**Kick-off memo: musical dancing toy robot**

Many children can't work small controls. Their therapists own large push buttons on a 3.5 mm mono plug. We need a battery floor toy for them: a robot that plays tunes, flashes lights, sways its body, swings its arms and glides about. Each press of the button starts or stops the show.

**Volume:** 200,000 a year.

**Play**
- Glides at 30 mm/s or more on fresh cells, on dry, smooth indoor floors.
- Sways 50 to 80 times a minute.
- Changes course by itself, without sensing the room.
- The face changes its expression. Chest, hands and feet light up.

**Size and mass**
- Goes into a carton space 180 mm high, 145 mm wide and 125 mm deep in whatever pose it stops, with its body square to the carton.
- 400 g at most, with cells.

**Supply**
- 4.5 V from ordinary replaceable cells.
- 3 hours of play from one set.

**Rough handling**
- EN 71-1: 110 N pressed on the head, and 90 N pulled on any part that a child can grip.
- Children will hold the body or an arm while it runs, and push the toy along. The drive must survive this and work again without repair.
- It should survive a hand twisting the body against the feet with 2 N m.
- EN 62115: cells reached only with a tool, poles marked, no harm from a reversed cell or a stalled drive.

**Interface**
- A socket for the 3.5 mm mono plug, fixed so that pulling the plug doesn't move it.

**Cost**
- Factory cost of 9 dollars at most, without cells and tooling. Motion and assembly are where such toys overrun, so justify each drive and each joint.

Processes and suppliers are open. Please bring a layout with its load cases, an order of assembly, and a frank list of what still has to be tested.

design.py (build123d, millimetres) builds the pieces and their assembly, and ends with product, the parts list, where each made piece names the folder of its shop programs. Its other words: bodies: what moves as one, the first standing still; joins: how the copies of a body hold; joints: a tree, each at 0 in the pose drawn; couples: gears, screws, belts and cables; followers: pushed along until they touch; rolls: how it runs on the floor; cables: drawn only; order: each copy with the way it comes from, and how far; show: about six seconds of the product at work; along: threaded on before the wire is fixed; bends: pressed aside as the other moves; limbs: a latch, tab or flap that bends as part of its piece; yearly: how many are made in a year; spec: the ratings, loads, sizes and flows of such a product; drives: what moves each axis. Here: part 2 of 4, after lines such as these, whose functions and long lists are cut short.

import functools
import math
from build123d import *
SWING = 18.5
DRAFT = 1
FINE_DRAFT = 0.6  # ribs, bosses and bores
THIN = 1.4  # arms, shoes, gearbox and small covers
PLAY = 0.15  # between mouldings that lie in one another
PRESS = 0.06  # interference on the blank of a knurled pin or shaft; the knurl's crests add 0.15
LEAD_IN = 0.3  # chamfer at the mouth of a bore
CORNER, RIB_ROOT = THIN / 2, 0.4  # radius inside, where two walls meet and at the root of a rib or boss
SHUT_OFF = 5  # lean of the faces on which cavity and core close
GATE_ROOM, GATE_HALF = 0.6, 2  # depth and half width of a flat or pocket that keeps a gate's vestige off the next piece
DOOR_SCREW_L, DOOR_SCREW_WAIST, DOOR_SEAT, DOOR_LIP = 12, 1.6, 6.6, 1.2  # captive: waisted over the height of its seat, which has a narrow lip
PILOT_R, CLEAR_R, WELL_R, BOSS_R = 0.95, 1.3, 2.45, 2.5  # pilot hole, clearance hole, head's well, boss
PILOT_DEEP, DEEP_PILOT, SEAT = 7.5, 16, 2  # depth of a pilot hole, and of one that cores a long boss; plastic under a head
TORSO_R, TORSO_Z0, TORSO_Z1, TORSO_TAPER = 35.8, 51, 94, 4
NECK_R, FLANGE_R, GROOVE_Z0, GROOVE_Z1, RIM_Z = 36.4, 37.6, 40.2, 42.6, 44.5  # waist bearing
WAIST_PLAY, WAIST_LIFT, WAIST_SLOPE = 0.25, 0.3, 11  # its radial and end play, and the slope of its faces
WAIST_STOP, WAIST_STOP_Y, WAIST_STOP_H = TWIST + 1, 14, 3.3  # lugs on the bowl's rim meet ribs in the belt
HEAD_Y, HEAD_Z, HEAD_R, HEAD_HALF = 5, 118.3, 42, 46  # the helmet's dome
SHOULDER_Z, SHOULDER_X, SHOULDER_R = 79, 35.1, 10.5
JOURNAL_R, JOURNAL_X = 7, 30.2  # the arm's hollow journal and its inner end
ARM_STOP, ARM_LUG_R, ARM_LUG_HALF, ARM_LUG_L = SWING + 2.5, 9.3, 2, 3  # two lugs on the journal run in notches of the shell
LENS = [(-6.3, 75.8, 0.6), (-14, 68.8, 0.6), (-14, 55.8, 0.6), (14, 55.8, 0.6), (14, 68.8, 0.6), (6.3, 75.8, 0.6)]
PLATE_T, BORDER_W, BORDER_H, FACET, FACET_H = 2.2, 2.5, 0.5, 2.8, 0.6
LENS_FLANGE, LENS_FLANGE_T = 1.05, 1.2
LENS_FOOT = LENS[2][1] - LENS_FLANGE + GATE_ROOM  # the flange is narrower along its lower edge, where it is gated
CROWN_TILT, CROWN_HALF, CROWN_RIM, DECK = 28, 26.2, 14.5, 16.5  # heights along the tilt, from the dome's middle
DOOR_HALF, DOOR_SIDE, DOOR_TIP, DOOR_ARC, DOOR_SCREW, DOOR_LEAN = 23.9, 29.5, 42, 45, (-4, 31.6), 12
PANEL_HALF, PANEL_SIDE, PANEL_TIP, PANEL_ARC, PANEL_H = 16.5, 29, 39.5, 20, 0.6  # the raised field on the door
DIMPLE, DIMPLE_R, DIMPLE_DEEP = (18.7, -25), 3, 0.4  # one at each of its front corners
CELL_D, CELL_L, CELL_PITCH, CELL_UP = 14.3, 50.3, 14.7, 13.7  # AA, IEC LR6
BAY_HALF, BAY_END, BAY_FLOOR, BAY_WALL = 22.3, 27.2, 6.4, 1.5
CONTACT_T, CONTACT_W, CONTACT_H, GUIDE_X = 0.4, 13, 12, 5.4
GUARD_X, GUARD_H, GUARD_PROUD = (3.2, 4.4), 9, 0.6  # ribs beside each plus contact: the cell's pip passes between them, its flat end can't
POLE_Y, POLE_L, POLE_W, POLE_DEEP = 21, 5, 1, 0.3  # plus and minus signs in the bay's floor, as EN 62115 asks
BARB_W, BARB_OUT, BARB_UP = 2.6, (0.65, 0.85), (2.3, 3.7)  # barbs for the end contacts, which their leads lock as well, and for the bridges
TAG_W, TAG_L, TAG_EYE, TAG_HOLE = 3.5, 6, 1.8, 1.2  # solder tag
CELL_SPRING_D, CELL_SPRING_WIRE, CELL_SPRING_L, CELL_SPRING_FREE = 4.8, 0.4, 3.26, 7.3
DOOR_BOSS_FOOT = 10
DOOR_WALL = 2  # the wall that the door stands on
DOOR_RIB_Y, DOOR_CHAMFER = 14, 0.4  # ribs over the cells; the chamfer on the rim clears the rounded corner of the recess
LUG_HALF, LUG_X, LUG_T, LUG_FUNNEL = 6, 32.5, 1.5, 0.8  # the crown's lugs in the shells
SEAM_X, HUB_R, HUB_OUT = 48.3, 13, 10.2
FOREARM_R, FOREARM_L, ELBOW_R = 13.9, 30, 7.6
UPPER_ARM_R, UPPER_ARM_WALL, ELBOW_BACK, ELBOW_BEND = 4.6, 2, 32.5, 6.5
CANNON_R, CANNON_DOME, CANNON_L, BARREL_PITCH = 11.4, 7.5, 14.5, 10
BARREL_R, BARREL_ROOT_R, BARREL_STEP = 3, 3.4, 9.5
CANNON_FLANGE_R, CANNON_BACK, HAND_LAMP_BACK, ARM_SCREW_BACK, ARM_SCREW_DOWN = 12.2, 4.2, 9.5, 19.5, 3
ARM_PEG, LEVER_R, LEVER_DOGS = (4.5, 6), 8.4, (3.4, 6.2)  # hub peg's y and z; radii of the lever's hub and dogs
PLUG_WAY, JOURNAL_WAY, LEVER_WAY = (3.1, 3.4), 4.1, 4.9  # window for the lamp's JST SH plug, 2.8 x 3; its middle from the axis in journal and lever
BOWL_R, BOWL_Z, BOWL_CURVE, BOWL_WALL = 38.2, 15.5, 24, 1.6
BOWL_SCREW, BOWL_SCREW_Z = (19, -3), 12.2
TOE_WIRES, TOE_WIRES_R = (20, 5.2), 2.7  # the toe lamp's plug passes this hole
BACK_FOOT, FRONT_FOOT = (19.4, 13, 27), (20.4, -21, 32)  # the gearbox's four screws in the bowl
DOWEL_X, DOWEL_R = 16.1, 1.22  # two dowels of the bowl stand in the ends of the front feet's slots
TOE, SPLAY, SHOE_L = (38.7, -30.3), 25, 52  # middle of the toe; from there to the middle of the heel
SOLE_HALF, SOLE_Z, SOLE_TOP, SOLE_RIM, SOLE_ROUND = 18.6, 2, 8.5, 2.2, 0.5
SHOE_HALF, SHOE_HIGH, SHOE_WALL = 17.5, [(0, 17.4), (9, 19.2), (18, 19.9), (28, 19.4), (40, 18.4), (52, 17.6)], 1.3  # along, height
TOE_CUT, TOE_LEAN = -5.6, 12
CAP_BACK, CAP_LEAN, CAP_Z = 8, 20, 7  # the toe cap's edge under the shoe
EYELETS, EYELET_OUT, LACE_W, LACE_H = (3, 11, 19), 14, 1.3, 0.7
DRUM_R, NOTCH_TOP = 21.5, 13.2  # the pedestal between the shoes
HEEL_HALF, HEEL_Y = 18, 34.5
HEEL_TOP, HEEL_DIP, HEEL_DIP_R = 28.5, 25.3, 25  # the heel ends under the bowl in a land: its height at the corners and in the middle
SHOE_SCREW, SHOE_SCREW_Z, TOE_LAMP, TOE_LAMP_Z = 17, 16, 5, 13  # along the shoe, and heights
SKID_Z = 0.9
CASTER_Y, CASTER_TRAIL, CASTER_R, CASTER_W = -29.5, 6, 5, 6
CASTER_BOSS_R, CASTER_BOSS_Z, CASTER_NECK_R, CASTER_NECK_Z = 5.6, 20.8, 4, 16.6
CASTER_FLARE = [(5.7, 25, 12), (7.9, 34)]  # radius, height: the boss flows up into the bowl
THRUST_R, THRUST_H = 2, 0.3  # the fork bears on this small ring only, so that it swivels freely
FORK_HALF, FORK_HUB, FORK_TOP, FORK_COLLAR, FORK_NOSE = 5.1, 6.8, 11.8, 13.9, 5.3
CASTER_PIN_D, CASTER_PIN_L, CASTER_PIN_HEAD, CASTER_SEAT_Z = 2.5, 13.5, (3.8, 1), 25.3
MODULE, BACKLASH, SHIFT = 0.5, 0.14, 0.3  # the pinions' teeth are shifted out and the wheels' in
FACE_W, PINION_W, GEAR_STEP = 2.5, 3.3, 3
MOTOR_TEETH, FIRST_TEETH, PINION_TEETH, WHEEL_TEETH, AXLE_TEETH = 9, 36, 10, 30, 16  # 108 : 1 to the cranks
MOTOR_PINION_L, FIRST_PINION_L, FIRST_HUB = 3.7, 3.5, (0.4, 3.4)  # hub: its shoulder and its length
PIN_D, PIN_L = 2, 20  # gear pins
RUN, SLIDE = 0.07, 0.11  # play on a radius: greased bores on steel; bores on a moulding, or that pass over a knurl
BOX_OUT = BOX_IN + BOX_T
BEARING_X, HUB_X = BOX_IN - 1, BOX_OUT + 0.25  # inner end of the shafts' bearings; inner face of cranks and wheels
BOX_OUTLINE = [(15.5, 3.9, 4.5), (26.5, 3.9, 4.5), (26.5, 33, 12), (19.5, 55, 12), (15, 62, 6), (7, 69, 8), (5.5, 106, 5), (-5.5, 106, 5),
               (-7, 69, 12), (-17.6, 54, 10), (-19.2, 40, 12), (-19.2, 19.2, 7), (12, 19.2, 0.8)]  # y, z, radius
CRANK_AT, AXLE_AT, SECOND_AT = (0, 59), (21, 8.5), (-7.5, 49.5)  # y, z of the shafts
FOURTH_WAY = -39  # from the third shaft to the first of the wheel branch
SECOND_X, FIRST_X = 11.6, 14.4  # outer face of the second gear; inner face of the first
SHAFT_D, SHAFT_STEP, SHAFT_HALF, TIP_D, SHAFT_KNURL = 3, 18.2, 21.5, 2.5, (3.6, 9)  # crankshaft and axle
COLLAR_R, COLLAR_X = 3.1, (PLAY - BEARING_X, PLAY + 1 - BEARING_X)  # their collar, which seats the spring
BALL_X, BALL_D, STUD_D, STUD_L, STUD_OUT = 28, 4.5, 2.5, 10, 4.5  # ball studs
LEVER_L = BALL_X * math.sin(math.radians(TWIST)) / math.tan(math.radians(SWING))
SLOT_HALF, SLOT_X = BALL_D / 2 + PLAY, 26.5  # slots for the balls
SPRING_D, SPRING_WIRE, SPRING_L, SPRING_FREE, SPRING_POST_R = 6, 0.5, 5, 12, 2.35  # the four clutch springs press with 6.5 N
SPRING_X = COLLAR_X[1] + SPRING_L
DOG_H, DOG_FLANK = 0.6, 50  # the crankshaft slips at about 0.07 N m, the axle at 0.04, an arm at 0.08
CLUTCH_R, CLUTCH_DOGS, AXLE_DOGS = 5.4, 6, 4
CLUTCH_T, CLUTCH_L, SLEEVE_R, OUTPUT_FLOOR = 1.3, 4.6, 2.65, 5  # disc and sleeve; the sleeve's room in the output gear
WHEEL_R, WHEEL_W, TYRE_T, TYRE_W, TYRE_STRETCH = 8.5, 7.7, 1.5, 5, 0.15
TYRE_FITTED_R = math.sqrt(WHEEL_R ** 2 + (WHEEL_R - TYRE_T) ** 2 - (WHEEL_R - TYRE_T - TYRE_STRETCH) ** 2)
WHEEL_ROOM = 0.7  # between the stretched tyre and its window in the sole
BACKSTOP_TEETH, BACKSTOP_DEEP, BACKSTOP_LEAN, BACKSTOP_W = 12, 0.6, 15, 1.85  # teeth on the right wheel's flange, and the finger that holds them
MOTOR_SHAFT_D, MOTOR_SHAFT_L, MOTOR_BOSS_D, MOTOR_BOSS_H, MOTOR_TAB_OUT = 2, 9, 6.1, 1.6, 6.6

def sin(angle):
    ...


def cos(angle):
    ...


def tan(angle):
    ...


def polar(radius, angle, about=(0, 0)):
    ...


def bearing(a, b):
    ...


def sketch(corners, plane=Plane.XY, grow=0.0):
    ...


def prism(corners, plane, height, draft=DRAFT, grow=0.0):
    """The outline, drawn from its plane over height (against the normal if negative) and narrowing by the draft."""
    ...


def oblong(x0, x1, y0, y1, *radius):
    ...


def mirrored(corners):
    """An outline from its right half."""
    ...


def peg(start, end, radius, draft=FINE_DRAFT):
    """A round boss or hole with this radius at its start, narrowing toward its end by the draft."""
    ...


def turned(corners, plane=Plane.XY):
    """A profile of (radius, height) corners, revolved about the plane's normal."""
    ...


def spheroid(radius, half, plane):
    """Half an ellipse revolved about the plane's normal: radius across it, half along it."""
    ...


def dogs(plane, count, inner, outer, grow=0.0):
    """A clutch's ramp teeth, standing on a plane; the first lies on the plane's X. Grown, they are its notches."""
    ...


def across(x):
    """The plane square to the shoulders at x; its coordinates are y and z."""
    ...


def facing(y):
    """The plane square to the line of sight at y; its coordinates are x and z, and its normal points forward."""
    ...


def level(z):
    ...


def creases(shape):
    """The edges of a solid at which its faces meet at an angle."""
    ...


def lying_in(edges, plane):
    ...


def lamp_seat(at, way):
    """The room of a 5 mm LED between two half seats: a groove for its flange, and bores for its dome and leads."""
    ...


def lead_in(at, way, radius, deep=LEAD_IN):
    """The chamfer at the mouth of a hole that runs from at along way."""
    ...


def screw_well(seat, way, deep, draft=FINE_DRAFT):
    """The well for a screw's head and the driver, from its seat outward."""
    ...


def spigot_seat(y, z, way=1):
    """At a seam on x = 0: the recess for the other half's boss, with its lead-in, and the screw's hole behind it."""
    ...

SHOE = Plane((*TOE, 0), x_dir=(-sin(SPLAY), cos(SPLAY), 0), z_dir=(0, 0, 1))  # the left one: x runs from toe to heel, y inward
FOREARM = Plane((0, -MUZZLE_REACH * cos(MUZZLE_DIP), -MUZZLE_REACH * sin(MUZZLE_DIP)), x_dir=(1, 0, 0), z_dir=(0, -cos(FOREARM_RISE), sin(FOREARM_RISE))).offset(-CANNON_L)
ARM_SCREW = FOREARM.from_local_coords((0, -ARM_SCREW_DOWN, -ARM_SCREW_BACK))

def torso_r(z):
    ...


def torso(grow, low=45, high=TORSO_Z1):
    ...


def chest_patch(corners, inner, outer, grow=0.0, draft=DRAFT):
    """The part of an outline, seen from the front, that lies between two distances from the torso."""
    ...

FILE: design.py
def make_chest_lens():
    """A curved pane of small pyramids."""
    foot, middle = PLATE_T - 0.1, (LENS[0][1] + LENS[2][1]) / 2
    ridge = [foot + FACET_H * (k % 2) for k in range(40)]
    heights = [LENS[2][1] + (k - 2) * FACET / 2 for k in range(19)]
    columns = [polar(torso_r(middle) + ridge[k], -90 + math.degrees((k - 12) * FACET / 2 / (torso_r(middle) + foot))) for k in range(25)]
    lean = Vector(0, tan(TORSO_TAPER), 1)
    with BuildPart() as lens:
        add(turned([(0, heights[0]), *[(torso_r(z) + ridge[k] + 0.02, z) for k, z in enumerate(heights)], (0, heights[-1])], Plane.XY.rotated((0, 0, 90))))
        extrude(sketch([*columns, (0, 0)], Plane(Vector(0, 0, middle) - lean * 15)), amount=30 * lean.length, dir=lean.normalized(), mode=Mode.INTERSECT)
        add(prism(LENS, facing(-30), 10, DRAFT, 0.05), mode=Mode.INTERSECT)
        add(torso(0.5), mode=Mode.SUBTRACT)
        add(chest_patch(LENS, 0.05, LENS_FLANGE_T, LENS_FLANGE) - prism(LENS, facing(-28), 12, DRAFT, -0.9))  # flange
        split(bisect_by=level(LENS_FOOT))
    return lens.part


# ================================================================ crown, door and contacts: z runs along the tilt, y backward
CROWN_DOME = Plane((0, 0, 0), x_dir=(0, 0, -1), z_dir=(1, 0, 0))


def door_outline(longer=0.0):
    side = [(DOOR_HALF, -DOOR_SIDE - longer, 4), (DOOR_HALF, DOOR_SIDE + longer, 4)]
    return [(0, -DOOR_TIP - longer, DOOR_ARC), *side, (0, DOOR_TIP + longer, DOOR_ARC), *[(-x, y, r) for x, y, r in side[::-1]]]


def panel_outline():
    side = [(PANEL_HALF, -PANEL_SIDE, 3), (PANEL_HALF, PANEL_SIDE, 3)]
    return [(0, -PANEL_TIP, PANEL_ARC), *side, (0, PANEL_TIP, PANEL_ARC), *[(-x, y, r) for x, y, r in side[::-1]]]


def door_screws():
    """x, y and the end of the bay of each."""
    return [(end * DOOR_SCREW[0], end * DOOR_SCREW[1], end) for end in (1, -1)]


def contact_places():
    """Each cell's x, and the way that its plus points along y."""
    return [(-CELL_PITCH, -1), (0, 1), (CELL_PITCH, -1)]


def barb_windows():
    """Slots in the bay's floor under the barbs; two of them let the solder tags through."""
    return [prism(oblong(end * x - TAG_W / 2 - 0.1, end * x + TAG_W / 2 + 0.1, end * (BAY_END + 0.04), end * (BAY_END - 1)), level(BAY_FLOOR + BARB_UP[0]), -BARB_UP[0] - BAY_WALL - 0.5, -FINE_DRAFT)
            for end in (1, -1) for x in (CELL_PITCH, -CELL_PITCH / 2)]


def door_recess():
    with BuildPart() as recess:
        loft([sketch(door_outline(), level(DECK), PLAY), sketch(door_outline(30 * tan(DOOR_LEAN)), level(DECK + 30), PLAY + 30 * tan(FINE_DRAFT))], ruled=True)
        fillet(recess.edges().group_by(Axis.Z)[0], CORNER)
    return recess.part


def make_crown():
    bay = oblong(-BAY_HALF, BAY_HALF, -BAY_END, BAY_END, 0.8)
    with BuildPart() as crown:
        add(spheroid(HEAD_R, HEAD_HALF, CROWN_DOME))
        add(prism(oblong(-CROWN_HALF, CROWN_HALF, -50, 50), level(CROWN_RIM), 30), mode=Mode.INTERSECT)
        add(prism(oblong(-LUG_X, LUG_X, -LUG_HALF, LUG_HALF, 0.8), level(CROWN_RIM), LUG_T))
        add(door_recess(), mode=Mode.SUBTRACT)
        add(prism(oblong(BAY_HALF - 1, DOOR_HALF - 0.2, -GATE_HALF, GATE_HALF), level(DECK - GATE_ROOM), 2, -DRAFT), mode=Mode.SUBTRACT)  # under the door's gate
        # the bay for three AA cells
        add(prism(bay, level(CROWN_RIM), BAY_FLOOR - BAY_WALL - CROWN_RIM, FINE_DRAFT, BAY_WALL + 0.1))
        fillet(lying_in(crown.edges(Select.LAST), level(CROWN_RIM)), CORNER)
        for x, y, end in door_screws():
            boss = [(x - BOSS_R, end * BAY_END), (x + BOSS_R, end * BAY_END), *[(x + off, y + end * BOSS_R, BOSS_R - 0.1) for off in (BOSS_R, -BOSS_R)]]
            add(prism(boss, level(CROWN_RIM), DOOR_BOSS_FOOT - CROWN_RIM))
            add(peg((x, y, DECK), (x, y, DOOR_BOSS_FOOT - 0.5), PILOT_R), mode=Mode.SUBTRACT)
        lean = 12 * tan(FINE_DRAFT)  # the floor is rounded along the sides; at the ends the contacts stand on it
        trough = prism(mirrored([(BAY_HALF + 0.01, BAY_FLOOR, CORNER), (BAY_HALF + 0.01 + lean, BAY_FLOOR + 12)]), facing(BAY_END + 1), 2 * BAY_END + 2, 0)
        add(prism(bay, level(BAY_FLOOR), 12, -FINE_DRAFT) & trough, mode=Mode.SUBTRACT)
        for side in (1, -1):  # low ribs between the cells
            add(prism(oblong(side * CELL_PITCH / 2 - 0.6, side * CELL_PITCH / 2 + 0.6, -18, 18), level(BAY_FLOOR), 4))
            fillet(lying_in(crown.edges(Select.LAST), level(BAY_FLOOR)), RIB_ROOT)
        for end in (1, -1):  # guides for the contacts' edges, and their barbs
            near, far = end * (BAY_END - CONTACT_T - 1.55), end * (BAY_END - CONTACT_T - 0.55)
            for x0, x1 in ((-BAY_HALF - 0.5, -CELL_PITCH - GUIDE_X), (GUIDE_X, CELL_PITCH - GUIDE_X), (CELL_PITCH + GUIDE_X, BAY_HALF + 0.5)):
                add(prism(oblong(end * x0, end * x1, near, far), level(BAY_FLOOR), 2.4, 0))
            low, high = (BAY_FLOOR + up for up in BARB_UP)
            for x, out in zip((CELL_PITCH, -CELL_PITCH / 2), BARB_OUT):
                barb = [(end * (BAY_END + 0.5), low), (end * (BAY_END - out), low), (end * (BAY_END - out), low + 0.2), (end * BAY_END, high - 0.1), (end * (BAY_END + 0.5), high)]
                add(prism(barb, across(end * x - BARB_W / 2), BARB_W, 0))
        add(barb_windows(), mode=Mode.SUBTRACT)
        for x, plus in contact_places():  # the ribs that keep a reversed cell off its contact, and the signs of its poles
            face, top = BAY_END - CONTACT_T - GUARD_PROUD - 0.1, BAY_FLOOR + GUARD_H
            guard = [(plus * y, z) for y, z in ((BAY_END + 0.5, BAY_FLOOR), (face, BAY_FLOOR), (face + 0.1, top - 1), (BAY_END - 0.1, top), (BAY_END + 0.5, top))]
            add([prism(guard, across(x + side * GUARD_X[0]), side * (GUARD_X[1] - GUARD_X[0]), 0) for side in (1, -1)])
            with BuildSketch(level(BAY_FLOOR)):
                with Locations((x, POLE_Y), (x, -POLE_Y)):
                    Rectangle(POLE_L, POLE_W)
                with Locations((x, plus * POLE_Y)):
                    Rectangle(POLE_W, POLE_L)
            extrude(amount=-POLE_DEEP, mode=Mode.SUBTRACT)
    return crown.part


def door_panel(inset):
    return spheroid(HEAD_R + PANEL_H - inset, HEAD_HALF + PANEL_H - inset, CROWN_DOME) & prism(panel_outline(), level(DECK + 1), 30, DRAFT, 0.2 - inset)


def dimple(side):
    x, y = side * DIMPLE[0], DIMPLE[1]
    z = HEAD_R * math.sqrt(1 - (x / HEAD_HALF) ** 2 - (y / HEAD_R) ** 2)
    out = Vector(x * (HEAD_R / HEAD_HALF) ** 2, y, z).normalized()
    return Pos(Vector(x, y, z) + out * (DIMPLE_R - DIMPLE_DEEP)) * Solid.make_sphere(DIMPLE_R)


def door_ribbed(hollow):
    """A room in the door, less the two ribs that keep the cells down."""
    foot = CELL_UP + CELL_D / 2 + 0.2
    with BuildPart() as room:
        add(hollow)
        add([prism(oblong(-30, 30, y - 0.5, y + 0.5), level(foot), 22, -FINE_DRAFT) for y in (DOOR_RIB_Y, -DOOR_RIB_Y)], mode=Mode.SUBTRACT)
        fillet([e for e in creases(room.part) if abs(abs(e.center().Y) - DOOR_RIB_Y) < 1 and e.center().Z > foot + 1], RIB_ROOT)
    return room.part


@functools.cache
def door_bodies():
    with BuildPart() as skin:
        add(spheroid(HEAD_R, HEAD_HALF, CROWN_DOME))
        add(prism(door_outline(), level(DECK), 30, FINE_DRAFT), mode=Mode.INTERSECT)
        chamfer(lying_in(skin.edges(), level(DECK)), DOOR_CHAMFER)
        add(door_panel(0))
        add([dimple(1), dimple(-1)], mode=Mode.SUBTRACT)
        add([screw_well((x, y, DECK + DOOR_SEAT), (0, 0, 1), 20, 2) for x, y, _ in door_screws()], mode=Mode.SUBTRACT)
    inside = prism(door_outline(), level(DECK - 1), 30, FINE_DRAFT, -DOOR_WALL)
    with BuildPart() as room:
        add(spheroid(HEAD_R - THIN, HEAD_HALF - THIN, CROWN_DOME))
        add(inside, mode=Mode.INTERSECT)
        fillet(room.faces().sort_by(Axis.Z)[-1].edges(), CORNER)
        add(door_ribbed(room.part), mode=Mode.REPLACE)
        add(door_ribbed((door_panel(THIN) & inside).solid()))
        for x, y, end in door_screws():  # the wells' walls
            add(prism(oblong(x - 3.8, x + 3.8, y - end * 3.7, end * 45, 3.2), level(DECK - 2), 22, -FINE_DRAFT), mode=Mode.SUBTRACT)
        for x, y, _ in door_screws():  # a room that takes the loosened screw's thread, under a lip that it was driven through
            add(peg((x, y, DECK - 1), (x, y, DECK + DOOR_SEAT - DOOR_LIP), WELL_R - 0.3))
            add(peg((x, y, DECK), (x, y, DECK + DOOR_SEAT + 1), PILOT_R + 0.05, 0))
    return skin.part, room.part


def make_battery_door():
    skin, room = door_bodies()
    with BuildPart() as door:
        add(skin)
        add(room, mode=Mode.SUBTRACT)
    return door.part


def contact_outline(bridge):
    """A contact stands on y = 0: one across two cells, or one for a single cell with a solder tag. Its slots pass over the ribs beside a plus pole."""
    middle = bridge * CELL_PITCH / 2
    half, top = middle + CONTACT_W / 2, GUARD_H + 0.3
    foot = [] if bridge else [(TAG_W / 2, -TAG_L, 1), (TAG_W / 2, 0, 0.3)]
    for side in (-1, 1) if bridge else (1,):
        near, far = sorted(middle + side * x for x in (GUARD_X[0] - PLAY, GUARD_X[1] + PLAY))
        foot += [(near, 0, 0.5), (near, top, 0.3), (far, top, 0.3), (far, 0, 0.5)]
    return mirrored([*foot, (half, 0, 0.5), (half, CONTACT_H, 2)])


def contact_window():
    """The window that takes the barb."""
    return oblong(-BARB_W / 2 - 0.2, BARB_W / 2 + 0.2, BARB_UP[0] - 0.1, BARB_UP[1] + 0.2, 0.2)


def make_bridge_contact():
    with BuildPart() as contact:
        with BuildSketch():
            add(sketch(contact_outline(True)))
            add(sketch(contact_window()), mode=Mode.SUBTRACT)
        extrude(amount=CONTACT_T)
    return contact.part


def make_end_contact():
    with BuildPart() as contact:
        with BuildSketch():
            add(sketch(contact_outline(False)))
            add(sketch(contact_window()), mode=Mode.SUBTRACT)
            with Locations((0, TAG_EYE - TAG_L)):
                Circle(TAG_HOLE / 2, mode=Mode.SUBTRACT)
        extrude(amount=CONTACT_T)
    return contact.part


def coil(outer, wire, length):
    with BuildPart() as spring:
        with BuildSketch():
            Circle(outer / 2)
            Circle(outer / 2 - wire, mode=Mode.SUBTRACT)
        extrude(amount=length)
    return spring.part


def make_cell_spring():
    return coil(CELL_SPRING_D, CELL_SPRING_WIRE, CELL_SPRING_L)


# ================================================================ arms: the left one, with the shoulder's axis on X and its seam on x = 0
def forearm_point(back):
    return FOREARM.from_local_coords((0, 0, -back))


def upper_arm(radius):
    """The tube from the hub, round the elbow into the forearm."""
    with BuildPart() as tube:
        with BuildLine() as path:
            FilletPolyline((0, 0, 0), forearm_point(ELBOW_BACK), forearm_point(FOREARM_L - 3), radius=ELBOW_BEND)
        with BuildSketch(Plane((0, 0, 0), x_dir=Vector(1, 0, 0).cross(forearm_point(ELBOW_BACK)), z_dir=forearm_point(ELBOW_BACK))) as section:
            Circle(radius)
        sweep(section.sketch, path.line)
    return tube.part


@functools.cache
def arm_bodies():
    """Outside and inside of a whole arm."""
    face, end = SHOULDER_X + PLAY - SEAM_X, JOURNAL_X - SEAM_X
    hub, arm = Plane((0, 0, 0), x_dir=(0, 1, 1), z_dir=(1, 0, 0)), Plane(FOREARM.origin, x_dir=-FOREARM.y_dir, z_dir=FOREARM.z_dir)
    mouth = CANNON_R + PLAY
    with BuildPart() as skin:
        add(turned([(0, end), (JOURNAL_R - 0.4, end), (JOURNAL_R - 0.05, end + 0.4), (JOURNAL_R, face), (SHOULDER_R - 0.2, face), (HUB_R - 0.3, face + 3.2, 2), (HUB_R, 0),
                    (HUB_R - 0.5, HUB_OUT - 0.9, 7.5), (0, HUB_OUT)], hub))
        add(upper_arm(UPPER_ARM_R))
        # the stop lugs, the post for lever and spring, and the notches for the lever's dogs
        lugs = peg((face + 0.5, 0, 0), (face - ARM_LUG_L, 0, 0), ARM_LUG_R)
        add([prism(oblong(side * (JOURNAL_R - 0.5), side * 12, -ARM_LUG_HALF, ARM_LUG_HALF), across(face + 0.4), -ARM_LUG_L - 0.3) & lugs for side in (1, -1)])
        add(peg((end, 0, 0), (end - SEAT - SPRING_L, 0, 0), SPRING_POST_R))
        add(dogs(Plane((end, 0, 0), x_dir=(0, 0, 1), z_dir=(1, 0, 0)), 2, *LEVER_DOGS, 0.04), mode=Mode.SUBTRACT)
        add(turned([(0, 0.9), (mouth + 1, 0, 0.4), (FOREARM_R - 0.3, -2.2, 2), (FOREARM_R - 0.05, -6), (FOREARM_R - 0.45, -6.6), (FOREARM_R, -7.2), (FOREARM_R - 0.4, -15, 30),
                    (ELBOW_R, -FOREARM_L, 1.2), (0, -FOREARM_L - 1.7)], arm))
    with BuildPart() as room:
        add(turned([(0, end + THIN), (JOURNAL_R - THIN - 0.1, end + THIN), (JOURNAL_R - THIN, face + THIN), (SHOULDER_R - 0.9, face + THIN), (HUB_R - 0.3 - THIN, face + 3.8, 1), (HUB_R - THIN, 0),
                    (HUB_R - 0.5 - THIN, HUB_OUT - 0.8 - THIN, 6.1), (0, HUB_OUT - THIN)], hub))
        add(upper_arm(UPPER_ARM_R - UPPER_ARM_WALL))
        groove = CANNON_FLANGE_R + PLAY  # for the cannon's flange
        add(turned([(0, 2), (mouth, 2), (mouth, 1.4 - CANNON_BACK), (groove, 1.25 - CANNON_BACK), (groove, -CANNON_BACK - 0.05), (mouth, -CANNON_BACK - 0.2), (mouth, -CANNON_BACK - 1.2),
                    (FOREARM_R - THIN - 0.2, -CANNON_BACK - 1.5), (FOREARM_R - 0.4 - THIN, -14.7, 28.6), (ELBOW_R - 1, THIN - 0.2 - FOREARM_L), (0, THIN - 1.7 - FOREARM_L)], arm))
        add(peg((end + 3, 0, 0), (end - SEAT - SPRING_L - 1, 0, 0), CLEAR_R + 0.08))  # for the lever's screw and the lamp's plug
        deep, wide = PLUG_WAY
        add(prism(oblong(-JOURNAL_WAY - deep / 2, -JOURNAL_WAY + deep / 2, -wide / 2, wide / 2, 0.4), across(end - 0.5), face + THIN + 1 - end, -FINE_DRAFT))
        for side in (1, -1):  # the lamp's seat and the keys for the cannon
            wall = Plane(forearm_point(HAND_LAMP_BACK), x_dir=FOREARM.z_dir, z_dir=(side, 0, 0))
            add(prism(oblong(-1.1, 2.2, -4.3, 4.3), wall, 14, -FINE_DRAFT) - lamp_seat(wall.origin, FOREARM.z_dir), mode=Mode.SUBTRACT)
            add(prism(oblong(side * (mouth + 0.1), side * 14, -1, 1), FOREARM.offset(-CANNON_BACK - 0.5), 2.4, 0), mode=Mode.SUBTRACT)
    return skin.part, room.part


@functools.cache
def arm_half_bodies(outer, left):
    """Outside and inside of an outer half, with the bosses for the arm's screw and the lever's, or of an inner half, with a well and a peg."""
    skin, room = arm_bodies()
    (_, y, z), reach = ARM_SCREW, JOURNAL_X - SEAM_X + THIN
    with BuildPart() as outside:
        add(skin)
        split(bisect_by=Plane.YZ, keep=Keep.TOP if outer else Keep.BOTTOM)
        if outer:
            add([peg((-1.3, y, z), (1, y, z), BOSS_R + 0.3, 0), peg((reach - 0.3, 0, 0), (1, 0, 0), BOSS_R + 0.3, 0)])
        else:
            add(peg((-1, *ARM_PEG), (3.3, *ARM_PEG), 1.4, 0))
            add(screw_well((-1 - THIN, y, z), (-1, 0, 0), 15), mode=Mode.SUBTRACT)
    with BuildPart() as inside:
        add(room)
        split(bisect_by=Plane.YZ, keep=Keep.TOP if outer else Keep.BOTTOM)
        add(prism(oblong(-52, 16, -28, 16), Plane.YZ, reach - 1 if outer else 4, 0))
        if outer:
            add([peg((-1, y, z), (14, y, z), BOSS_R - 0.15, -FINE_DRAFT) - peg((-1, y, z), (8.5, y, z), PILOT_R),
                 peg((reach, 0, 0), (12, 0, 0), BOSS_R - 0.3, -FINE_DRAFT) - peg((reach, 0, 0), (reach + DEEP_PILOT + 2, 0, 0), PILOT_R),
                 peg((0, *ARM_PEG), (12, *ARM_PEG), 2.2, -FINE_DRAFT) - peg((0, *ARM_PEG), (7, *ARM_PEG), 1.17)], mode=Mode.SUBTRACT)
        else:
            add([peg((0, y, z), (-14, y, z), WELL_R + 1.1, -FINE_DRAFT) - spigot_seat(y, z, -1),
                 turned([(0, 3), (0.8, 3), (1.1, 2.6), (1.1, 0), (1.5, 0), (1.65, -13), (0, -13)], Plane((0, *ARM_PEG), z_dir=(1, 0, 0)))], mode=Mode.SUBTRACT)
    return [body.part if left else body.part.mirror(Plane.YZ) for body in (outside, inside)]


def arm_half(outer, left):
    skin, room = arm_half_bodies(outer, left)
    with BuildPart() as half:
        add(skin)
        add(room, mode=Mode.SUBTRACT)
    return half.part


def make_left_arm_outer():
    return arm_half(True, True)


def make_left_arm_inner():
    return arm_half(False, True)


def make_right_arm_outer():
    return arm_half(True, False)


def make_right_arm_inner():
    return arm_half(False, False)


def cannon_dome(inset):
    """The dome's profile, from the axis to its rim."""
    radius, high = CANNON_R - 0.1 - inset, CANNON_DOME - inset
    return [(0, high), (5.2 - 0.3 * inset, high, 13 - inset), (radius - 0.05, 3.4 - 0.55 * inset, 5.5 - inset)]


def make_cannon():
    with BuildPart() as cannon:
        add(turned([*cannon_dome(0), (CANNON_R, 1.3 - CANNON_BACK), (CANNON_FLANGE_R, 1.15 - CANNON_BACK), (CANNON_FLANGE_R, -CANNON_BACK), (0, -CANNON_BACK)]))
        with GridLocations(BARREL_PITCH, BARREL_PITCH, 2, 2):
            add(turned([(0, 0), (BARREL_ROOT_R + 0.1, 0), (BARREL_ROOT_R - 0.1, BARREL_STEP, 0.4), (BARREL_R + 0.05, BARREL_STEP + 0.3), (BARREL_R - 0.05, CANNON_L, 0.8),
                        (1.1, CANNON_L), (1, CANNON_L - 1), (0, CANNON_L - 1)]))
        add(turned([*cannon_dome(THIN), (CANNON_R - THIN, -CANNON_BACK), (0, -CANNON_BACK)]), mode=Mode.SUBTRACT)
        with GridLocations(BARREL_PITCH, BARREL_PITCH, 2, 2):
            add(turned([(0, 0), (BARREL_ROOT_R - 1.2, 0), (BARREL_ROOT_R - 1.4, BARREL_STEP - 1.2), (BARREL_R - 1.4, BARREL_STEP - 0.6), (BARREL_R - 1.5, CANNON_L - 2.2, 0.6), (0, CANNON_L - 2.2)]),
                mode=Mode.SUBTRACT)
        for side in (1, -1):  # notches for the arm's keys
            add(prism(oblong(side * (CANNON_R + 0.1), side * 14, -1.15, 1.15), level(-CANNON_BACK), 1.5, 0), mode=Mode.SUBTRACT)
        split(bisect_by=facing(CANNON_FLANGE_R - GATE_ROOM))  # a flat on the flange for the gate
    return cannon.part


def make_shoulder_lever():
    """z = 0 lies on the journal's end and the lever stands along +Y; its fork straddles a ball on the gearbox.
    A spring keeps its two dogs in the journal's notches; forced out, they drop back when the arm next meets a stop."""
    deep, prong, top = JOURNAL_X - BALL_X + BALL_D / 2 + 0.3, SLOT_HALF + THIN, LEVER_L + 3
    with BuildPart() as lever:
        add(prism(mirrored([(LEVER_R, -LEVER_R, LEVER_R - 0.2), (LEVER_R, 4, 8), (prong, 13, 6), (prong, top, 0.6)]), Plane.XY, -SEAT))
        add(prism(oblong(-prong + 0.05, prong - 0.05, 6, top - 0.05, 0.55), level(-SEAT), SEAT - deep))
        add(prism(oblong(-SLOT_HALF, SLOT_HALF, 5, top + 1), level(-SEAT), -4, -FINE_DRAFT), mode=Mode.SUBTRACT)
        add(prism(oblong(-SLOT_HALF, SLOT_HALF, LEVER_L - 3.3, top + 5, 1.5), level(0), -SEAT, 0), mode=Mode.SUBTRACT)
        add(dogs(Plane.XY.rotated((0, 0, 90)), 2, *LEVER_DOGS))
        with BuildSketch():  # the bore, and a slot for the lamp's plug and wires on either side
            Circle(SPRING_POST_R + SLIDE)
            for turn in (0, 180):
                SlotArc(Edge.make_circle(LEVER_WAY, Plane.XY, turn - ARM_STOP - SWING, turn + ARM_STOP + SWING), PLUG_WAY[0])
        extrude(amount=-SEAT, mode=Mode.SUBTRACT)
    return lever.part


# ================================================================ hips and shoes, in the base's frame
def bowl_body(grow, top):
    """The bowl's outside, moved out by grow."""
    return turned([(0, BOWL_Z - grow), (BOWL_R + grow, BOWL_Z - grow, BOWL_CURVE + grow), (BOWL_R + grow, top), (0, top)], Plane.XY.rotated((0, 0, 90)))

def leg_window():
    """The opening through which the gearbox and its axle reach down to the heels."""
    half, y, reach = BOX_OUT + BACKSTOP_W + 0.45, AXLE_AT[0], SHAFT_HALF + 0.5
    return mirrored([(half, 8, 0.6), (half, y - 2, 0.6), (reach, y - 2, 1.5), (reach, y + 2, 1.5), (half, y + 2, 0.6), (half, BOX_OUTLINE[1][0] + 0.55, 0.6)])


def hip_bowl_room():
    bore = NECK_R - 1.3
    with BuildPart() as room:
        add(bowl_body(-BOWL_WALL, RIM_Z + 1))
        add(peg((0, 0, RIM_Z + 1), (0, 0, 10), bore), mode=Mode.INTERSECT)
        add(prism(leg_window(), level(BOWL_Z - 1), 14, -FINE_DRAFT))
        add(peg((0, CASTER_Y, 18), (0, CASTER_Y, CASTER_SEAT_Z), CASTER_NECK_R - 0.6), mode=Mode.SUBTRACT)
        add(peg((0, CASTER_Y, CASTER_SEAT_Z), (0, CASTER_Y, 34), CASTER_NECK_R + 0.2, -DRAFT))  # cores the caster's boss
        for side in (1, -1):  # bosses over the sole's screws, bosses and dowels for the gearbox, and holes for the toe lamps' leads
            add(peg((side * BOWL_SCREW[0], BOWL_SCREW[1], BOWL_SCREW_Z + PILOT_DEEP + 1.2), (side * BOWL_SCREW[0], BOWL_SCREW[1], 16), BOSS_R - 0.2, -FINE_DRAFT), mode=Mode.SUBTRACT)
            for x, y, z in (BACK_FOOT, FRONT_FOOT):
                add(peg((side * x, y, z), (side * x, y, 15), BOSS_R, -FINE_DRAFT) - peg((side * x, y, z), (side * x, y, z - PILOT_DEEP), PILOT_R), mode=Mode.SUBTRACT)
            x, y, z = FRONT_FOOT
            dowel = [(0, 15), (DOWEL_R + 0.2, 15), (DOWEL_R, z), (DOWEL_R - 0.02, z + SEAT), (DOWEL_R - 0.6, z + SEAT + 1.2), (0, z + SEAT + 1.2)]
            add(turned(dowel, Plane((side * DOWEL_X, y, 0))), mode=Mode.SUBTRACT)
            add(prism(oblong(side * DOWEL_X, side * (x - BOSS_R + 0.5), y - 0.6, y + 0.6), level(z), 15 - z, -FINE_DRAFT), mode=Mode.SUBTRACT)
            add(peg((side * TOE_WIRES[0], TOE_WIRES[1], 14), (side * TOE_WIRES[0], TOE_WIRES[1], 24), TOE_WIRES_R, -DRAFT))
    return room.part


def waist_lug(side):
    """A lug on the bowl's rim; each end lies flat on a rib in the belt when the waist is forced."""
    ends = [(side * x, up * (WAIST_STOP_Y - x * sin(WAIST_STOP)) / cos(WAIST_STOP)) for x, up in ((30, -1), (40, -1), (40, 1), (30, 1))]
    ring = turned([(NECK_R - 1.2, RIM_Z), (FLANGE_R - 0.55, RIM_Z), (FLANGE_R - 0.6, RIM_Z + WAIST_STOP_H), (NECK_R - 1.15, RIM_Z + WAIST_STOP_H)], Plane.XY.rotated((0, 0, 90)))
    return prism(ends, level(RIM_Z), WAIST_STOP_H + 1, FINE_DRAFT) & ring


def make_hip_bowl():
    slope = tan(WAIST_SLOPE)
    with BuildPart() as bowl:
        add(bowl_body(0, GROOVE_Z0))
        add(turned([(NECK_R, GROOVE_Z0), (BOWL_R + 1, GROOVE_Z0 - (BOWL_R + 1 - NECK_R) * slope), (BOWL_R + 1, GROOVE_Z0)]), mode=Mode.SUBTRACT)
        add(turned([(0, GROOVE_Z0), (NECK_R, GROOVE_Z0), (NECK_R, GROOVE_Z1), (FLANGE_R, GROOVE_Z1 + (FLANGE_R - NECK_R) * slope), (FLANGE_R, RIM_Z - 0.5), (FLANGE_R - 0.5, RIM_Z), (0, RIM_Z)]))
        add(turned([(0, CASTER_NECK_Z), (CASTER_NECK_R - 0.05, CASTER_NECK_Z), (CASTER_NECK_R, CASTER_BOSS_Z - 0.6), (CASTER_BOSS_R, CASTER_BOSS_Z - 0.4, 0.4), *CASTER_FLARE, (0, CASTER_FLARE[-1][1])],
                   Plane((0, CASTER_Y, 0), x_dir=(0, 1, 0))))
        for side in (1, -1):  # bosses for the sole's screws
            x, y = side * BOWL_SCREW[0], BOWL_SCREW[1]
            add(peg((x, y, BOWL_SCREW_Z), (x, y, 18), BOSS_R, -FINE_DRAFT))
        add(hip_bowl_room(), mode=Mode.SUBTRACT)
        add([waist_lug(1), waist_lug(-1)])
        add(peg((0, CASTER_Y, CASTER_SEAT_Z), (0, CASTER_Y, CASTER_NECK_Z), CASTER_PIN_D / 2 + SLIDE, -FINE_DRAFT), mode=Mode.SUBTRACT)
        for side in (1, -1):
            x, y = side * BOWL_SCREW[0], BOWL_SCREW[1]
            add(peg((x, y, BOWL_SCREW_Z), (x, y, BOWL_SCREW_Z + PILOT_DEEP), PILOT_R), mode=Mode.SUBTRACT)
    return bowl.part


def last(grow, floor, plane=SHOE, to=None):
    """A shoe's shape, moved out by grow: half ellipses on the height floor, closed by a round toe and heel."""
    half, rows = SHOE_HALF + grow, []
    ends = (0.1, 0.3, 0.5, 0.7, 0.85, 0.96)
    for along, high in SHOE_HIGH:
        rows.append((along, half, high + grow + SOLE_TOP - floor))
    toe = [(-half * math.sqrt(1 - f * f), half * f, (rows[0][2] - 1.2 * (1 - f)) * f) for f in ends]
    heel = [(SHOE_L + half * math.sqrt(1 - f * f), half * f, rows[-1][2] * f) for f in ends[::-1]]
    wires = []
    for along, wide, high in (toe + rows + heel)[:to]:
        arch = Wire([Edge.make_circle(1, Plane.YZ, 0, 180), Edge.make_line((0, -1, 0), (0, 1, 0))])
        wires.append(plane * arch.transform_geometry(Matrix([[1, 0, 0, along], [0, wide, 0, 0], [0, 0, high, floor], [0, 0, 0, 1]])))
    with BuildPart() as shape:
        loft([Face(wire) for wire in wires])
    return shape.solid()


def shoe_point(along, inward, z, side=1):
    p = SHOE.from_local_coords((along, inward, z))
    return side * p.X, p.Y, p.Z


def notch(grow, top):
    """The gap between the shoes, under the pedestal's rim."""
    x, y, _ = shoe_point(8, SHOE_HALF + 0.15, 0)
    return prism([(x, y), (0, y + x / tan(SPLAY), 3.4), (-x, y)], level(SOLE_TOP - 1), top - SOLE_TOP + 1, -DRAFT if grow else DRAFT, grow)


def under_bowl(body, *others):
    """A room of the shoes, ended one wall short of the bowl and rounded there."""
    with BuildPart() as room:
        add(body)
        add([bowl_body(SHOE_WALL, 45), *others], mode=Mode.SUBTRACT)
        fillet([e for e in creases(room.part) if e.bounding_box().min.Z > NOTCH_TOP], CORNER)
    return room.part


@functools.cache
def shoes_bodies():
    """Both shoes, their heels and the pedestal under the bowl are one moulding."""
    first, second, third = EYELETS
    strands = [(first, first), (first, second), (second, first), (second, third), (third, second), (third, third)]
    with BuildSketch(SHOE.offset(SOLE_TOP + 6)) as laces:
        for a, b in strands:
            with Locations(((a + b) / 2, 0)):
                SlotCenterToCenter(math.hypot(b - a, 2 * EYELET_OUT), LACE_W, rotation=bearing((a, -EYELET_OUT), (b, EYELET_OUT)))
        with Locations(*[(along, side * EYELET_OUT) for along in EYELETS for side in (1, -1)]):
            Circle(LACE_W * 0.8)
    with BuildPart() as shoe:
        extrude(laces.sketch, amount=20)
        add(last(LACE_H, SOLE_TOP), mode=Mode.INTERSECT)
        add(last(0, SOLE_TOP))
        split(bisect_by=Plane(shoe_point(TOE_CUT, 0, SOLE_TOP), z_dir=SHOE.x_dir * cos(TOE_LEAN) - Vector(0, 0, sin(TOE_LEAN))))
    heel = oblong(-HEEL_HALF, HEEL_HALF, 10, HEEL_Y, 5)
    dip = peg((0, 0, HEEL_DIP + HEEL_DIP_R), (0, HEEL_Y + 1, HEEL_DIP + HEEL_DIP_R), HEEL_DIP_R, 0)
    with BuildPart() as skin:
        add([shoe.part, shoe.part.mirror(Plane.YZ)])
        add(peg((0, 0, SOLE_TOP), (0, 0, 22), DRUM_R))
        add(prism(heel, level(SOLE_TOP), HEEL_TOP - SOLE_TOP) - dip)
        add(bowl_body(0.02, 45), mode=Mode.SUBTRACT)
    hollow = under_bowl(last(-SHOE_WALL, SOLE_TOP - 0.5))
    hatch = [(5, 8.1, 1), (9, 2.4, 1), (23, 2.4, 2), (23, 23.2, 2), (15, 27.2, 1)]  # for gearbox, wheels and wires
    with BuildPart() as room:
        add([hollow, hollow.mirror(Plane.YZ)])
        add(under_bowl(peg((0, 0, SOLE_TOP - 0.5), (0, 0, 22), DRUM_R - SHOE_WALL), notch(SHOE_WALL, 19)))
        add(under_bowl(prism(heel, level(SOLE_TOP - 0.5), 24, grow=-SHOE_WALL)))
        add(prism(mirrored(hatch), level(SOLE_TOP), 16) & bowl_body(SHOE_WALL + 0.6, 45))
        for side in (1, -1):  # the hole for the bowl's boss, the screw's boss and the lamp's seat
            x, y = side * BOWL_SCREW[0], BOWL_SCREW[1]
            add(peg((x, y, 10), (x, y, 20), BOSS_R + 0.35))
            foot, top = shoe_point(SHOE_SCREW, -4, SHOE_SCREW_Z, side), shoe_point(SHOE_SCREW, -4, 30, side)
            add(peg(foot, top, BOSS_R, -FINE_DRAFT) - peg(foot, (*foot[:2], 26), PILOT_R), mode=Mode.SUBTRACT)
            add(toe_lamp_rib(side, 15), mode=Mode.SUBTRACT)
    with BuildPart() as gap:
        add(notch(0, NOTCH_TOP))
        fillet(gap.edges().group_by(Axis.Z)[-1].sort_by(Axis.Y)[1:], CORNER)
        add(peg((0, 0, NOTCH_TOP + 0.5), (0, 0, 0), DRUM_R, -SHUT_OFF), mode=Mode.INTERSECT)
    return skin.part, room.part, gap.part


def toe_lamp_plane(side):
    return Plane(shoe_point(TOE_LAMP, 0, TOE_LAMP_Z, side), x_dir=(side * sin(SPLAY), -cos(SPLAY), 0), z_dir=(0, 0, 1))


def toe_lamp_rib(side, height):
    """Half a seat for a toe lamp, on a rib that runs up or down from it."""
    plane = toe_lamp_plane(side)
    return prism(oblong(-1.1, 2.2, -4.3, 4.3), plane, height, -FINE_DRAFT) - lamp_seat(plane.origin, plane.x_dir)


def make_shoes():
    skin, room, gap = shoes_bodies()
    with BuildPart() as shoes:
        add(skin)
        add([room, gap], mode=Mode.SUBTRACT)
    return shoes.part


def toe_cap_bodies():
    skin = last(-SHOE_WALL - 0.1, CAP_Z, Plane.XY, 9).split(Plane((CAP_BACK, 0, CAP_Z), z_dir=(cos(CAP_LEAN), 0, sin(CAP_LEAN))), Keep.BOTTOM)
    return skin, last(-2 * SHOE_WALL - 0.1, CAP_Z - 0.5, Plane.XY, 9)


def make_toe_cap():
    """In the shoe's own frame; its sides reach far under the shoe's edge, so that it can't be tipped out."""
    skin, room = toe_cap_bodies()
    with BuildPart() as cap:
        add(skin)
        add(room, mode=Mode.SUBTRACT)
    return cap.part


def sole_outline():
    def corner(along, inward):
        return shoe_point(along, inward, 0)[:2]

    x, y = corner(0, SOLE_HALF)
    back = HEEL_Y + SOLE_HALF - SHOE_HALF + 0.1
    outer = corner(0, -SOLE_HALF)
    side = [(*corner(-SOLE_HALF, SOLE_HALF), SOLE_HALF - 0.1), (*corner(-SOLE_HALF, -SOLE_HALF), SOLE_HALF - 0.1), (outer[0] - (back - outer[1]) * tan(SPLAY), back, SOLE_HALF)]
    return [(0, y + x / tan(SPLAY), 2.4), *side, *[(-a, b, r) for a, b, r in side[::-1]]]


def sole_screws():
    """x, y and the height of each screw's pillar."""
    return [(side * BOWL_SCREW[0], BOWL_SCREW[1], BOWL_SCREW_Z) for side in (1, -1)] + [shoe_point(SHOE_SCREW, -4, SHOE_SCREW_Z, side) for side in (1, -1)]


def make_sole():
    floor = SOLE_Z + THIN
    window = math.sqrt((TYRE_FITTED_R + WHEEL_ROOM) ** 2 - (AXLE_AT[1] - floor) ** 2)
    with BuildPart() as sole:
        add(prism(sole_outline(), level(SOLE_TOP), SOLE_Z - SOLE_TOP, 2))
        fillet(sole.edges().group_by(Axis.Z)[0], 1)
        fillet(sole.edges().group_by(Axis.Z)[-1], SOLE_ROUND)
        add(prism(sole_outline(), level(SOLE_TOP), floor - SOLE_TOP, DRAFT, -SOLE_RIM), mode=Mode.SUBTRACT)
        add([peg((x, y, z), (x, y, floor), WELL_R + 1.2, -FINE_DRAFT) for x, y, z in sole_screws()])
        add([toe_lamp_rib(side, floor - TOE_LAMP_Z) for side in (1, -1)])
        fillet(lying_in(sole.edges(), level(floor)), CORNER)
        for side in (1, -1):  # rests and stops for the toe cap, skids and the wheel's window
            toe = Plane(shoe_point(0, 0, floor, side), x_dir=(-side * sin(SPLAY), cos(SPLAY), 0), z_dir=(0, 0, 1))
            add(prism(oblong(-17, -12.5, -0.7, 0.7), toe, CAP_Z - floor))
            for edge in (1, -1):
                add(prism(oblong(CAP_BACK - 2.4, CAP_BACK - 1.2, edge * 13.5, edge * 17), toe, CAP_Z - floor))
                add(prism(oblong(CAP_BACK + 0.1, CAP_BACK + 1.5, edge * 13.5, edge * 17), toe, SOLE_TOP - floor - 0.05))
            for x, y, _ in (shoe_point(-9, -3, 0, side), (side * 9, 30.5, 0)):
                add(turned([(0, SKID_Z), (1.6, SKID_Z, 1), (2.6, SOLE_Z), (0, SOLE_Z)], Plane((x, y, 0))))
            add(prism(oblong(side * (HUB_X - WHEEL_ROOM), side * (HUB_X + WHEEL_W + WHEEL_ROOM), AXLE_AT[0] - window, AXLE_AT[0] + window, 1), level(floor), -THIN, 0), mode=Mode.SUBTRACT)
        for x, y, z in sole_screws():
            add([screw_well((x, y, z - SEAT), (0, 0, -1), z), peg((x, y, z), (x, y, z - SEAT), CLEAR_R, 0)], mode=Mode.SUBTRACT)
    return sole.part


# ================================================================ caster: the swivel's axis is Z, and the wheel trails along +Y
def make_caster_fork():
    reach = CASTER_R - 0.6
    cheek = [(-FORK_NOSE, FORK_TOP, 1), (-FORK_NOSE, CASTER_R + 1.2, 3), (CASTER_TRAIL - 3, CASTER_R - reach, 4), (CASTER_TRAIL + reach, CASTER_R - reach, 4.2), (CASTER_TRAIL + reach - 0.2, FORK_TOP, 4.5)]
    with BuildPart() as fork:
        add([prism(cheek, across(0), side * FORK_HALF) for side in (1, -1)])
        fillet(fork.edges().group_by(Axis.X)[0] + fork.edges().group_by(Axis.X)[-1], 0.7)
        add(turned([(0, FORK_TOP - 0.5), (5, FORK_TOP - 0.5), (4.9, FORK_COLLAR, 0.4), (CASTER_NECK_R, FORK_COLLAR), (CASTER_NECK_R - 0.05, CASTER_NECK_Z - THRUST_H),
                    (THRUST_R + 0.1, CASTER_NECK_Z - THRUST_H), (THRUST_R, CASTER_NECK_Z), (0, CASTER_NECK_Z)]))
        for side in (1, -1):
            add(peg((side * FORK_HALF, CASTER_TRAIL, CASTER_R), (side * FORK_HUB, CASTER_TRAIL, CASTER_R), 2.6, 10))
        add([fork_room(), fork_stem_hole()], mode=Mode.SUBTRACT)
        # the axle pin slips through one cheek and is pressed into the other
        for side, radius in ((-1, CASTER_PIN_D / 2 + SLIDE), (1, (CASTER_PIN_D - PRESS) / 2)):
            add(peg((0, CASTER_TRAIL, CASTER_R), (side * 10, CASTER_TRAIL, CASTER_R), radius, 0), mode=Mode.SUBTRACT)
    return fork.part


def fork_room():
    """The room between the cheeks, open downward."""
    gap = CASTER_W / 2 + 0.3
    roof = [(-7.5, -13), (12.5, -13), (12, 10.6), (1.5, 10.6), (0.5, 9), (-7, 8.4)]
    return prism(roof, across(-5), 10, 0) & prism(oblong(-gap - 0.25, gap + 0.25, -9, 14), level(-13), 25, FINE_DRAFT)


def fork_stem_hole():
    grip, floor = (CASTER_PIN_D - PRESS) / 2, CASTER_SEAT_Z - CASTER_PIN_L - 0.3
    return turned([(0, floor), (grip, floor), (grip, CASTER_NECK_Z - 0.4), (grip + 0.23, CASTER_NECK_Z), (grip + 0.7, CASTER_NECK_Z + 13), (0, CASTER_NECK_Z + 13)])


def make_caster_wheel():
    half, bore = CASTER_W / 2, CASTER_PIN_D / 2 + SLIDE
    side = [(bore, half - LEAD_IN), (bore + LEAD_IN, half), (2.4, half), (2.5, 0.8), (CASTER_R - 1.4, 0.8), (CASTER_R - 1.3, half - 0.3), (CASTER_R - 0.1, half - 0.3, 0.6)]
    with BuildPart() as wheel:
        add(turned([*side, (CASTER_R, 0), *[(r, -z, *rest) for r, z, *rest in side[::-1]]]))
    return wheel.part


def caster_pin_profile():
    (head, high), shank = CASTER_PIN_HEAD, CASTER_PIN_D / 2
    return [(0, -CASTER_PIN_L), (shank - 0.25, -CASTER_PIN_L), (shank, 0.25 - CASTER_PIN_L), (shank, 0), (head / 2, 0), (head / 2, high - 0.4), (head / 2 - 0.4, high), (0, high)]


def make_caster_pin():
    with BuildPart() as pin:  # its tip is knurled
        add(turned(caster_pin_profile()))
    return pin.part


# ================================================================ gear train, in the base's frame
def shift(count):
    return SHIFT if count < WHEEL_TEETH else -SHIFT


def centres(a, b):
    return MODULE * ((a + b) / 2 + shift(a) + shift(b))


def meet(a, ra, b, rb):
    """The point ra from a and rb from b, left of the line from a to b."""
    far = math.dist(a, b)
    return polar(ra, bearing(a, b) + math.degrees(math.acos((ra * ra + far * far - rb * rb) / (2 * ra * far))), a)


STAGE = centres(PINION_TEETH, WHEEL_TEETH)
FIRST_AT = polar(STAGE, -90, SECOND_AT)
MOTOR_AT = polar(centres(MOTOR_TEETH, FIRST_TEETH), -90, FIRST_AT)
THIRD_AT = meet(CRANK_AT, STAGE, SECOND_AT, STAGE)
FOURTH_AT = polar(STAGE, FOURTH_WAY, THIRD_AT)
UPPER_IDLER_AT = polar(STAGE, bearing(FOURTH_AT, AXLE_AT), FOURTH_AT)
LOWER_IDLER_AT = meet(AXLE_AT, centres(WHEEL_TEETH, AXLE_TEETH), UPPER_IDLER_AT, centres(WHEEL_TEETH, WHEEL_TEETH))
THIRD_X, OUTPUT_X, IDLER_X = (SECOND_X - k * GEAR_STEP for k in (1, 2, 3))  # outer faces of the wheels
AXLE_TEETH_X = (IDLER_X - FACE_W - 0.2, IDLER_X + 0.2 + DOG_H)
STUD_AT = (0, SHOULDER_Z + LEVER_L)
# each loose gear: its shaft, its outer face and its length
LOOSE_GEARS = [(SECOND_AT, SECOND_X, FACE_W + PINION_W), (THIRD_AT, THIRD_X, FACE_W + PINION_W), (FOURTH_AT, OUTPUT_X, FACE_W + PINION_W),
               (UPPER_IDLER_AT, IDLER_X, FACE_W + PINION_W), (LOWER_IDLER_AT, IDLER_X, FACE_W + PINION_W)]
PIN_X = BOX_OUT - 0.9 - PIN_L  # inner end of the gear pins


def meshed(angle, teeth, at, other_teeth, other_at):
    """The angle of a tooth of the other gear, when this one has a tooth at angle."""
    way = bearing(at, other_at)
    return way + 180 + 180 / other_teeth - (angle - way) * teeth / other_teeth


THIRD_TURN = meshed(0, WHEEL_TEETH, CRANK_AT, PINION_TEETH, THIRD_AT)
SECOND_TURN = meshed(THIRD_TURN, WHEEL_TEETH, THIRD_AT, PINION_TEETH, SECOND_AT)
FIRST_TURN = meshed(SECOND_TURN, WHEEL_TEETH, SECOND_AT, PINION_TEETH, FIRST_AT)
MOTOR_TURN = meshed(FIRST_TURN, FIRST_TEETH, FIRST_AT, MOTOR_TEETH, MOTOR_AT)
FOURTH_TURN = meshed(THIRD_TURN, PINION_TEETH, THIRD_AT, WHEEL_TEETH, FOURTH_AT)
UPPER_IDLER_TURN = meshed(FOURTH_TURN, PINION_TEETH, FOURTH_AT, WHEEL_TEETH, UPPER_IDLER_AT)
LOWER_IDLER_TURN = meshed(UPPER_IDLER_TURN, WHEEL_TEETH, UPPER_IDLER_AT, WHEEL_TEETH, LOWER_IDLER_AT)
AXLE_TURN = meshed(LOWER_IDLER_TURN, WHEEL_TEETH, LOWER_IDLER_AT, AXLE_TEETH, AXLE_AT)


def teeth(count, low, high):
    """A spur gear's toothed disc between two heights: 20 degree involutes, with a tooth on +X."""
    pitch, out = MODULE * count / 2, MODULE * shift(count)
    base, root, tip = pitch * cos(20), pitch + out - 1.25 * MODULE, pitch + out + MODULE - 0.04

    def half(radius):
        pressure = math.acos(min(base / radius, 1))
        return math.degrees((math.pi * MODULE + 4 * out * tan(20) - BACKLASH) / 4 / pitch + tan(20) - math.radians(20) - math.tan(pressure) + pressure)

    foot = max(base, root + 0.1)
    edges = []
    for k in range(count):
        def at(radius, side, step=0):
            return (*polar(radius, (k + step) * 360 / count + side * half(radius)), low)

        middle = (foot + tip) / 2
        edges += [Edge.make_line(at(root, -1), at(foot, -1)), Edge.make_three_point_arc(at(foot, -1), at(middle, -1), at(tip, -1)), Edge.make_line(at(tip, -1), at(tip, 1)),
                  Edge.make_three_point_arc(at(tip, 1), at(middle, 1), at(foot, 1)), Edge.make_line(at(foot, 1), at(root, 1)), Edge.make_line(at(root, 1), at(root, -1, 1))]
    with BuildPart() as disc:
        extrude(Face(Wire(edges)), amount=high - low, dir=(0, 0, 1))
    return disc.solid()


def bore(low, high, radius):
    return peg((0, 0, low), (0, 0, high), radius, 0)


def mouth(z, way, radius=PIN_D / 2, deep=LEAD_IN):
    return lead_in((0, 0, z), (0, 0, way), radius - PRESS / 2, deep)


def tip_bore(start, end):
    """The bore of a crank or wheel whose inner face is at start: it grips a shaft's end and its knurled tip, and stops on their step."""
    step = start + SHAFT_STEP - HUB_X
    return [bore(start, step, (SHAFT_D - PRESS) / 2), bore(step, end, (TIP_D - PRESS) / 2), mouth(start, 1, SHAFT_D / 2)]


def spring_hub(start, seat, way):
    """A gear's hub out to the spring's seat, and the spigot that centres the spring."""
    return [peg((0, 0, start), (0, 0, seat), COLLAR_R + 0.1), peg((0, 0, seat), (0, 0, seat + 2 * way), SPRING_POST_R)]


def dish(radius, hub, face, deep):
    """A ring recess that thins a wheel to a web, from its face; deep is negative downward."""
    return turned([(hub, face), (radius, face), (radius - 0.1, face + deep), (hub + 0.1, face + deep)])


def make_motor_pinion():
    with BuildPart() as pinion:
        add(teeth(MOTOR_TEETH, 0, MOTOR_PINION_L))
        add(bore(0, 5, (MOTOR_SHAFT_D - PRESS) / 2), mode=Mode.SUBTRACT)
        add(mouth(0, 1, MOTOR_SHAFT_D / 2), mode=Mode.SUBTRACT)
    return pinion.part


def make_first_gear():
    step, length = FIRST_HUB
    with BuildPart() as gear:
        add(teeth(FIRST_TEETH, step, step + FACE_W))
        add(dish(MODULE * FIRST_TEETH / 2 - 2, 2.4, step + FACE_W, -1.1), mode=Mode.SUBTRACT)
        add(bore(0, length, 2.3))
        add([bore(0, 5, (PIN_D - PRESS) / 2), mouth(0, 1)], mode=Mode.SUBTRACT)
    return gear.part


def make_first_pinion():
    with BuildPart() as pinion:
        add(teeth(PINION_TEETH, 0, FIRST_PINION_L))
        add([bore(0, 5, (PIN_D - PRESS) / 2), mouth(FIRST_PINION_L, -1)], mode=Mode.SUBTRACT)
    return pinion.part


def make_compound_gear():
    """Wheel and pinion in one, loose on a pin."""
    with BuildPart() as gear:
        add(teeth(WHEEL_TEETH, 0, FACE_W))
        add(dish(MODULE * WHEEL_TEETH / 2 - 2, 2.4, 0, 1.1), mode=Mode.SUBTRACT)
        add(teeth(PINION_TEETH, FACE_W, FACE_W + PINION_W))
        add([bore(0, 8, PIN_D / 2 + RUN), mouth(FACE_W + PINION_W, -1, PIN_D / 2 + RUN)], mode=Mode.SUBTRACT)
    return gear.part


def make_idler():
    with BuildPart() as gear:
        add(teeth(WHEEL_TEETH, 0, FACE_W))
        add(dish(MODULE * WHEEL_TEETH / 2 - 2, 2.4, 0, 1.1), mode=Mode.SUBTRACT)
        add(peg((0, 0, FACE_W), (0, 0, FACE_W + PINION_W), 2.3))
        add([bore(0, 8, PIN_D / 2 + RUN), mouth(FACE_W + PINION_W, -1, PIN_D / 2 + RUN)], mode=Mode.SUBTRACT)
    return gear.part


def make_clutch_disc():
    """Pressed on the crankshaft's knurl; its sleeve carries the output gear."""
    with BuildPart() as disc:
        add(bore(0, CLUTCH_T, CLUTCH_R))
        add(bore(CLUTCH_T, CLUTCH_L, SLEEVE_R))
        add(dogs(level(CLUTCH_T), CLUTCH_DOGS, SLEEVE_R - 0.3, CLUTCH_R - 0.3))
        add([bore(0, CLUTCH_L, (SHAFT_D - PRESS) / 2), mouth(CLUTCH_L, -1, SHAFT_D / 2)], mode=Mode.SUBTRACT)
    return disc.part


def make_output_gear():
    """Loose on the crankshaft and the clutch disc's sleeve; a spring keeps its notches on the disc's dogs."""
    with BuildPart() as gear:
        add(teeth(WHEEL_TEETH, 0, FACE_W))
        add(peg((0, 0, FACE_W), (0, 0, FACE_W + 0.7), CLUTCH_R + 1))
        add(peg((0, 0, FACE_W), (0, 0, OUTPUT_FLOOR + 1.2), SLEEVE_R + 1.3))
        add(spring_hub(OUTPUT_FLOOR, OUTPUT_X - SPRING_X, 1))
        add(bore(0, CLUTCH_T, CLUTCH_R + 0.2), mode=Mode.SUBTRACT)
        add(dogs(level(CLUTCH_T), CLUTCH_DOGS, SLEEVE_R - 0.3, CLUTCH_R - 0.3, 0.04), mode=Mode.SUBTRACT)
        add([bore(0, OUTPUT_FLOOR, SLEEVE_R + SLIDE), bore(OUTPUT_FLOOR, 15, SHAFT_D / 2 + SLIDE)], mode=Mode.SUBTRACT)
    return gear.part


def make_clutch_spring():
    return coil(SPRING_D, SPRING_WIRE, SPRING_L)
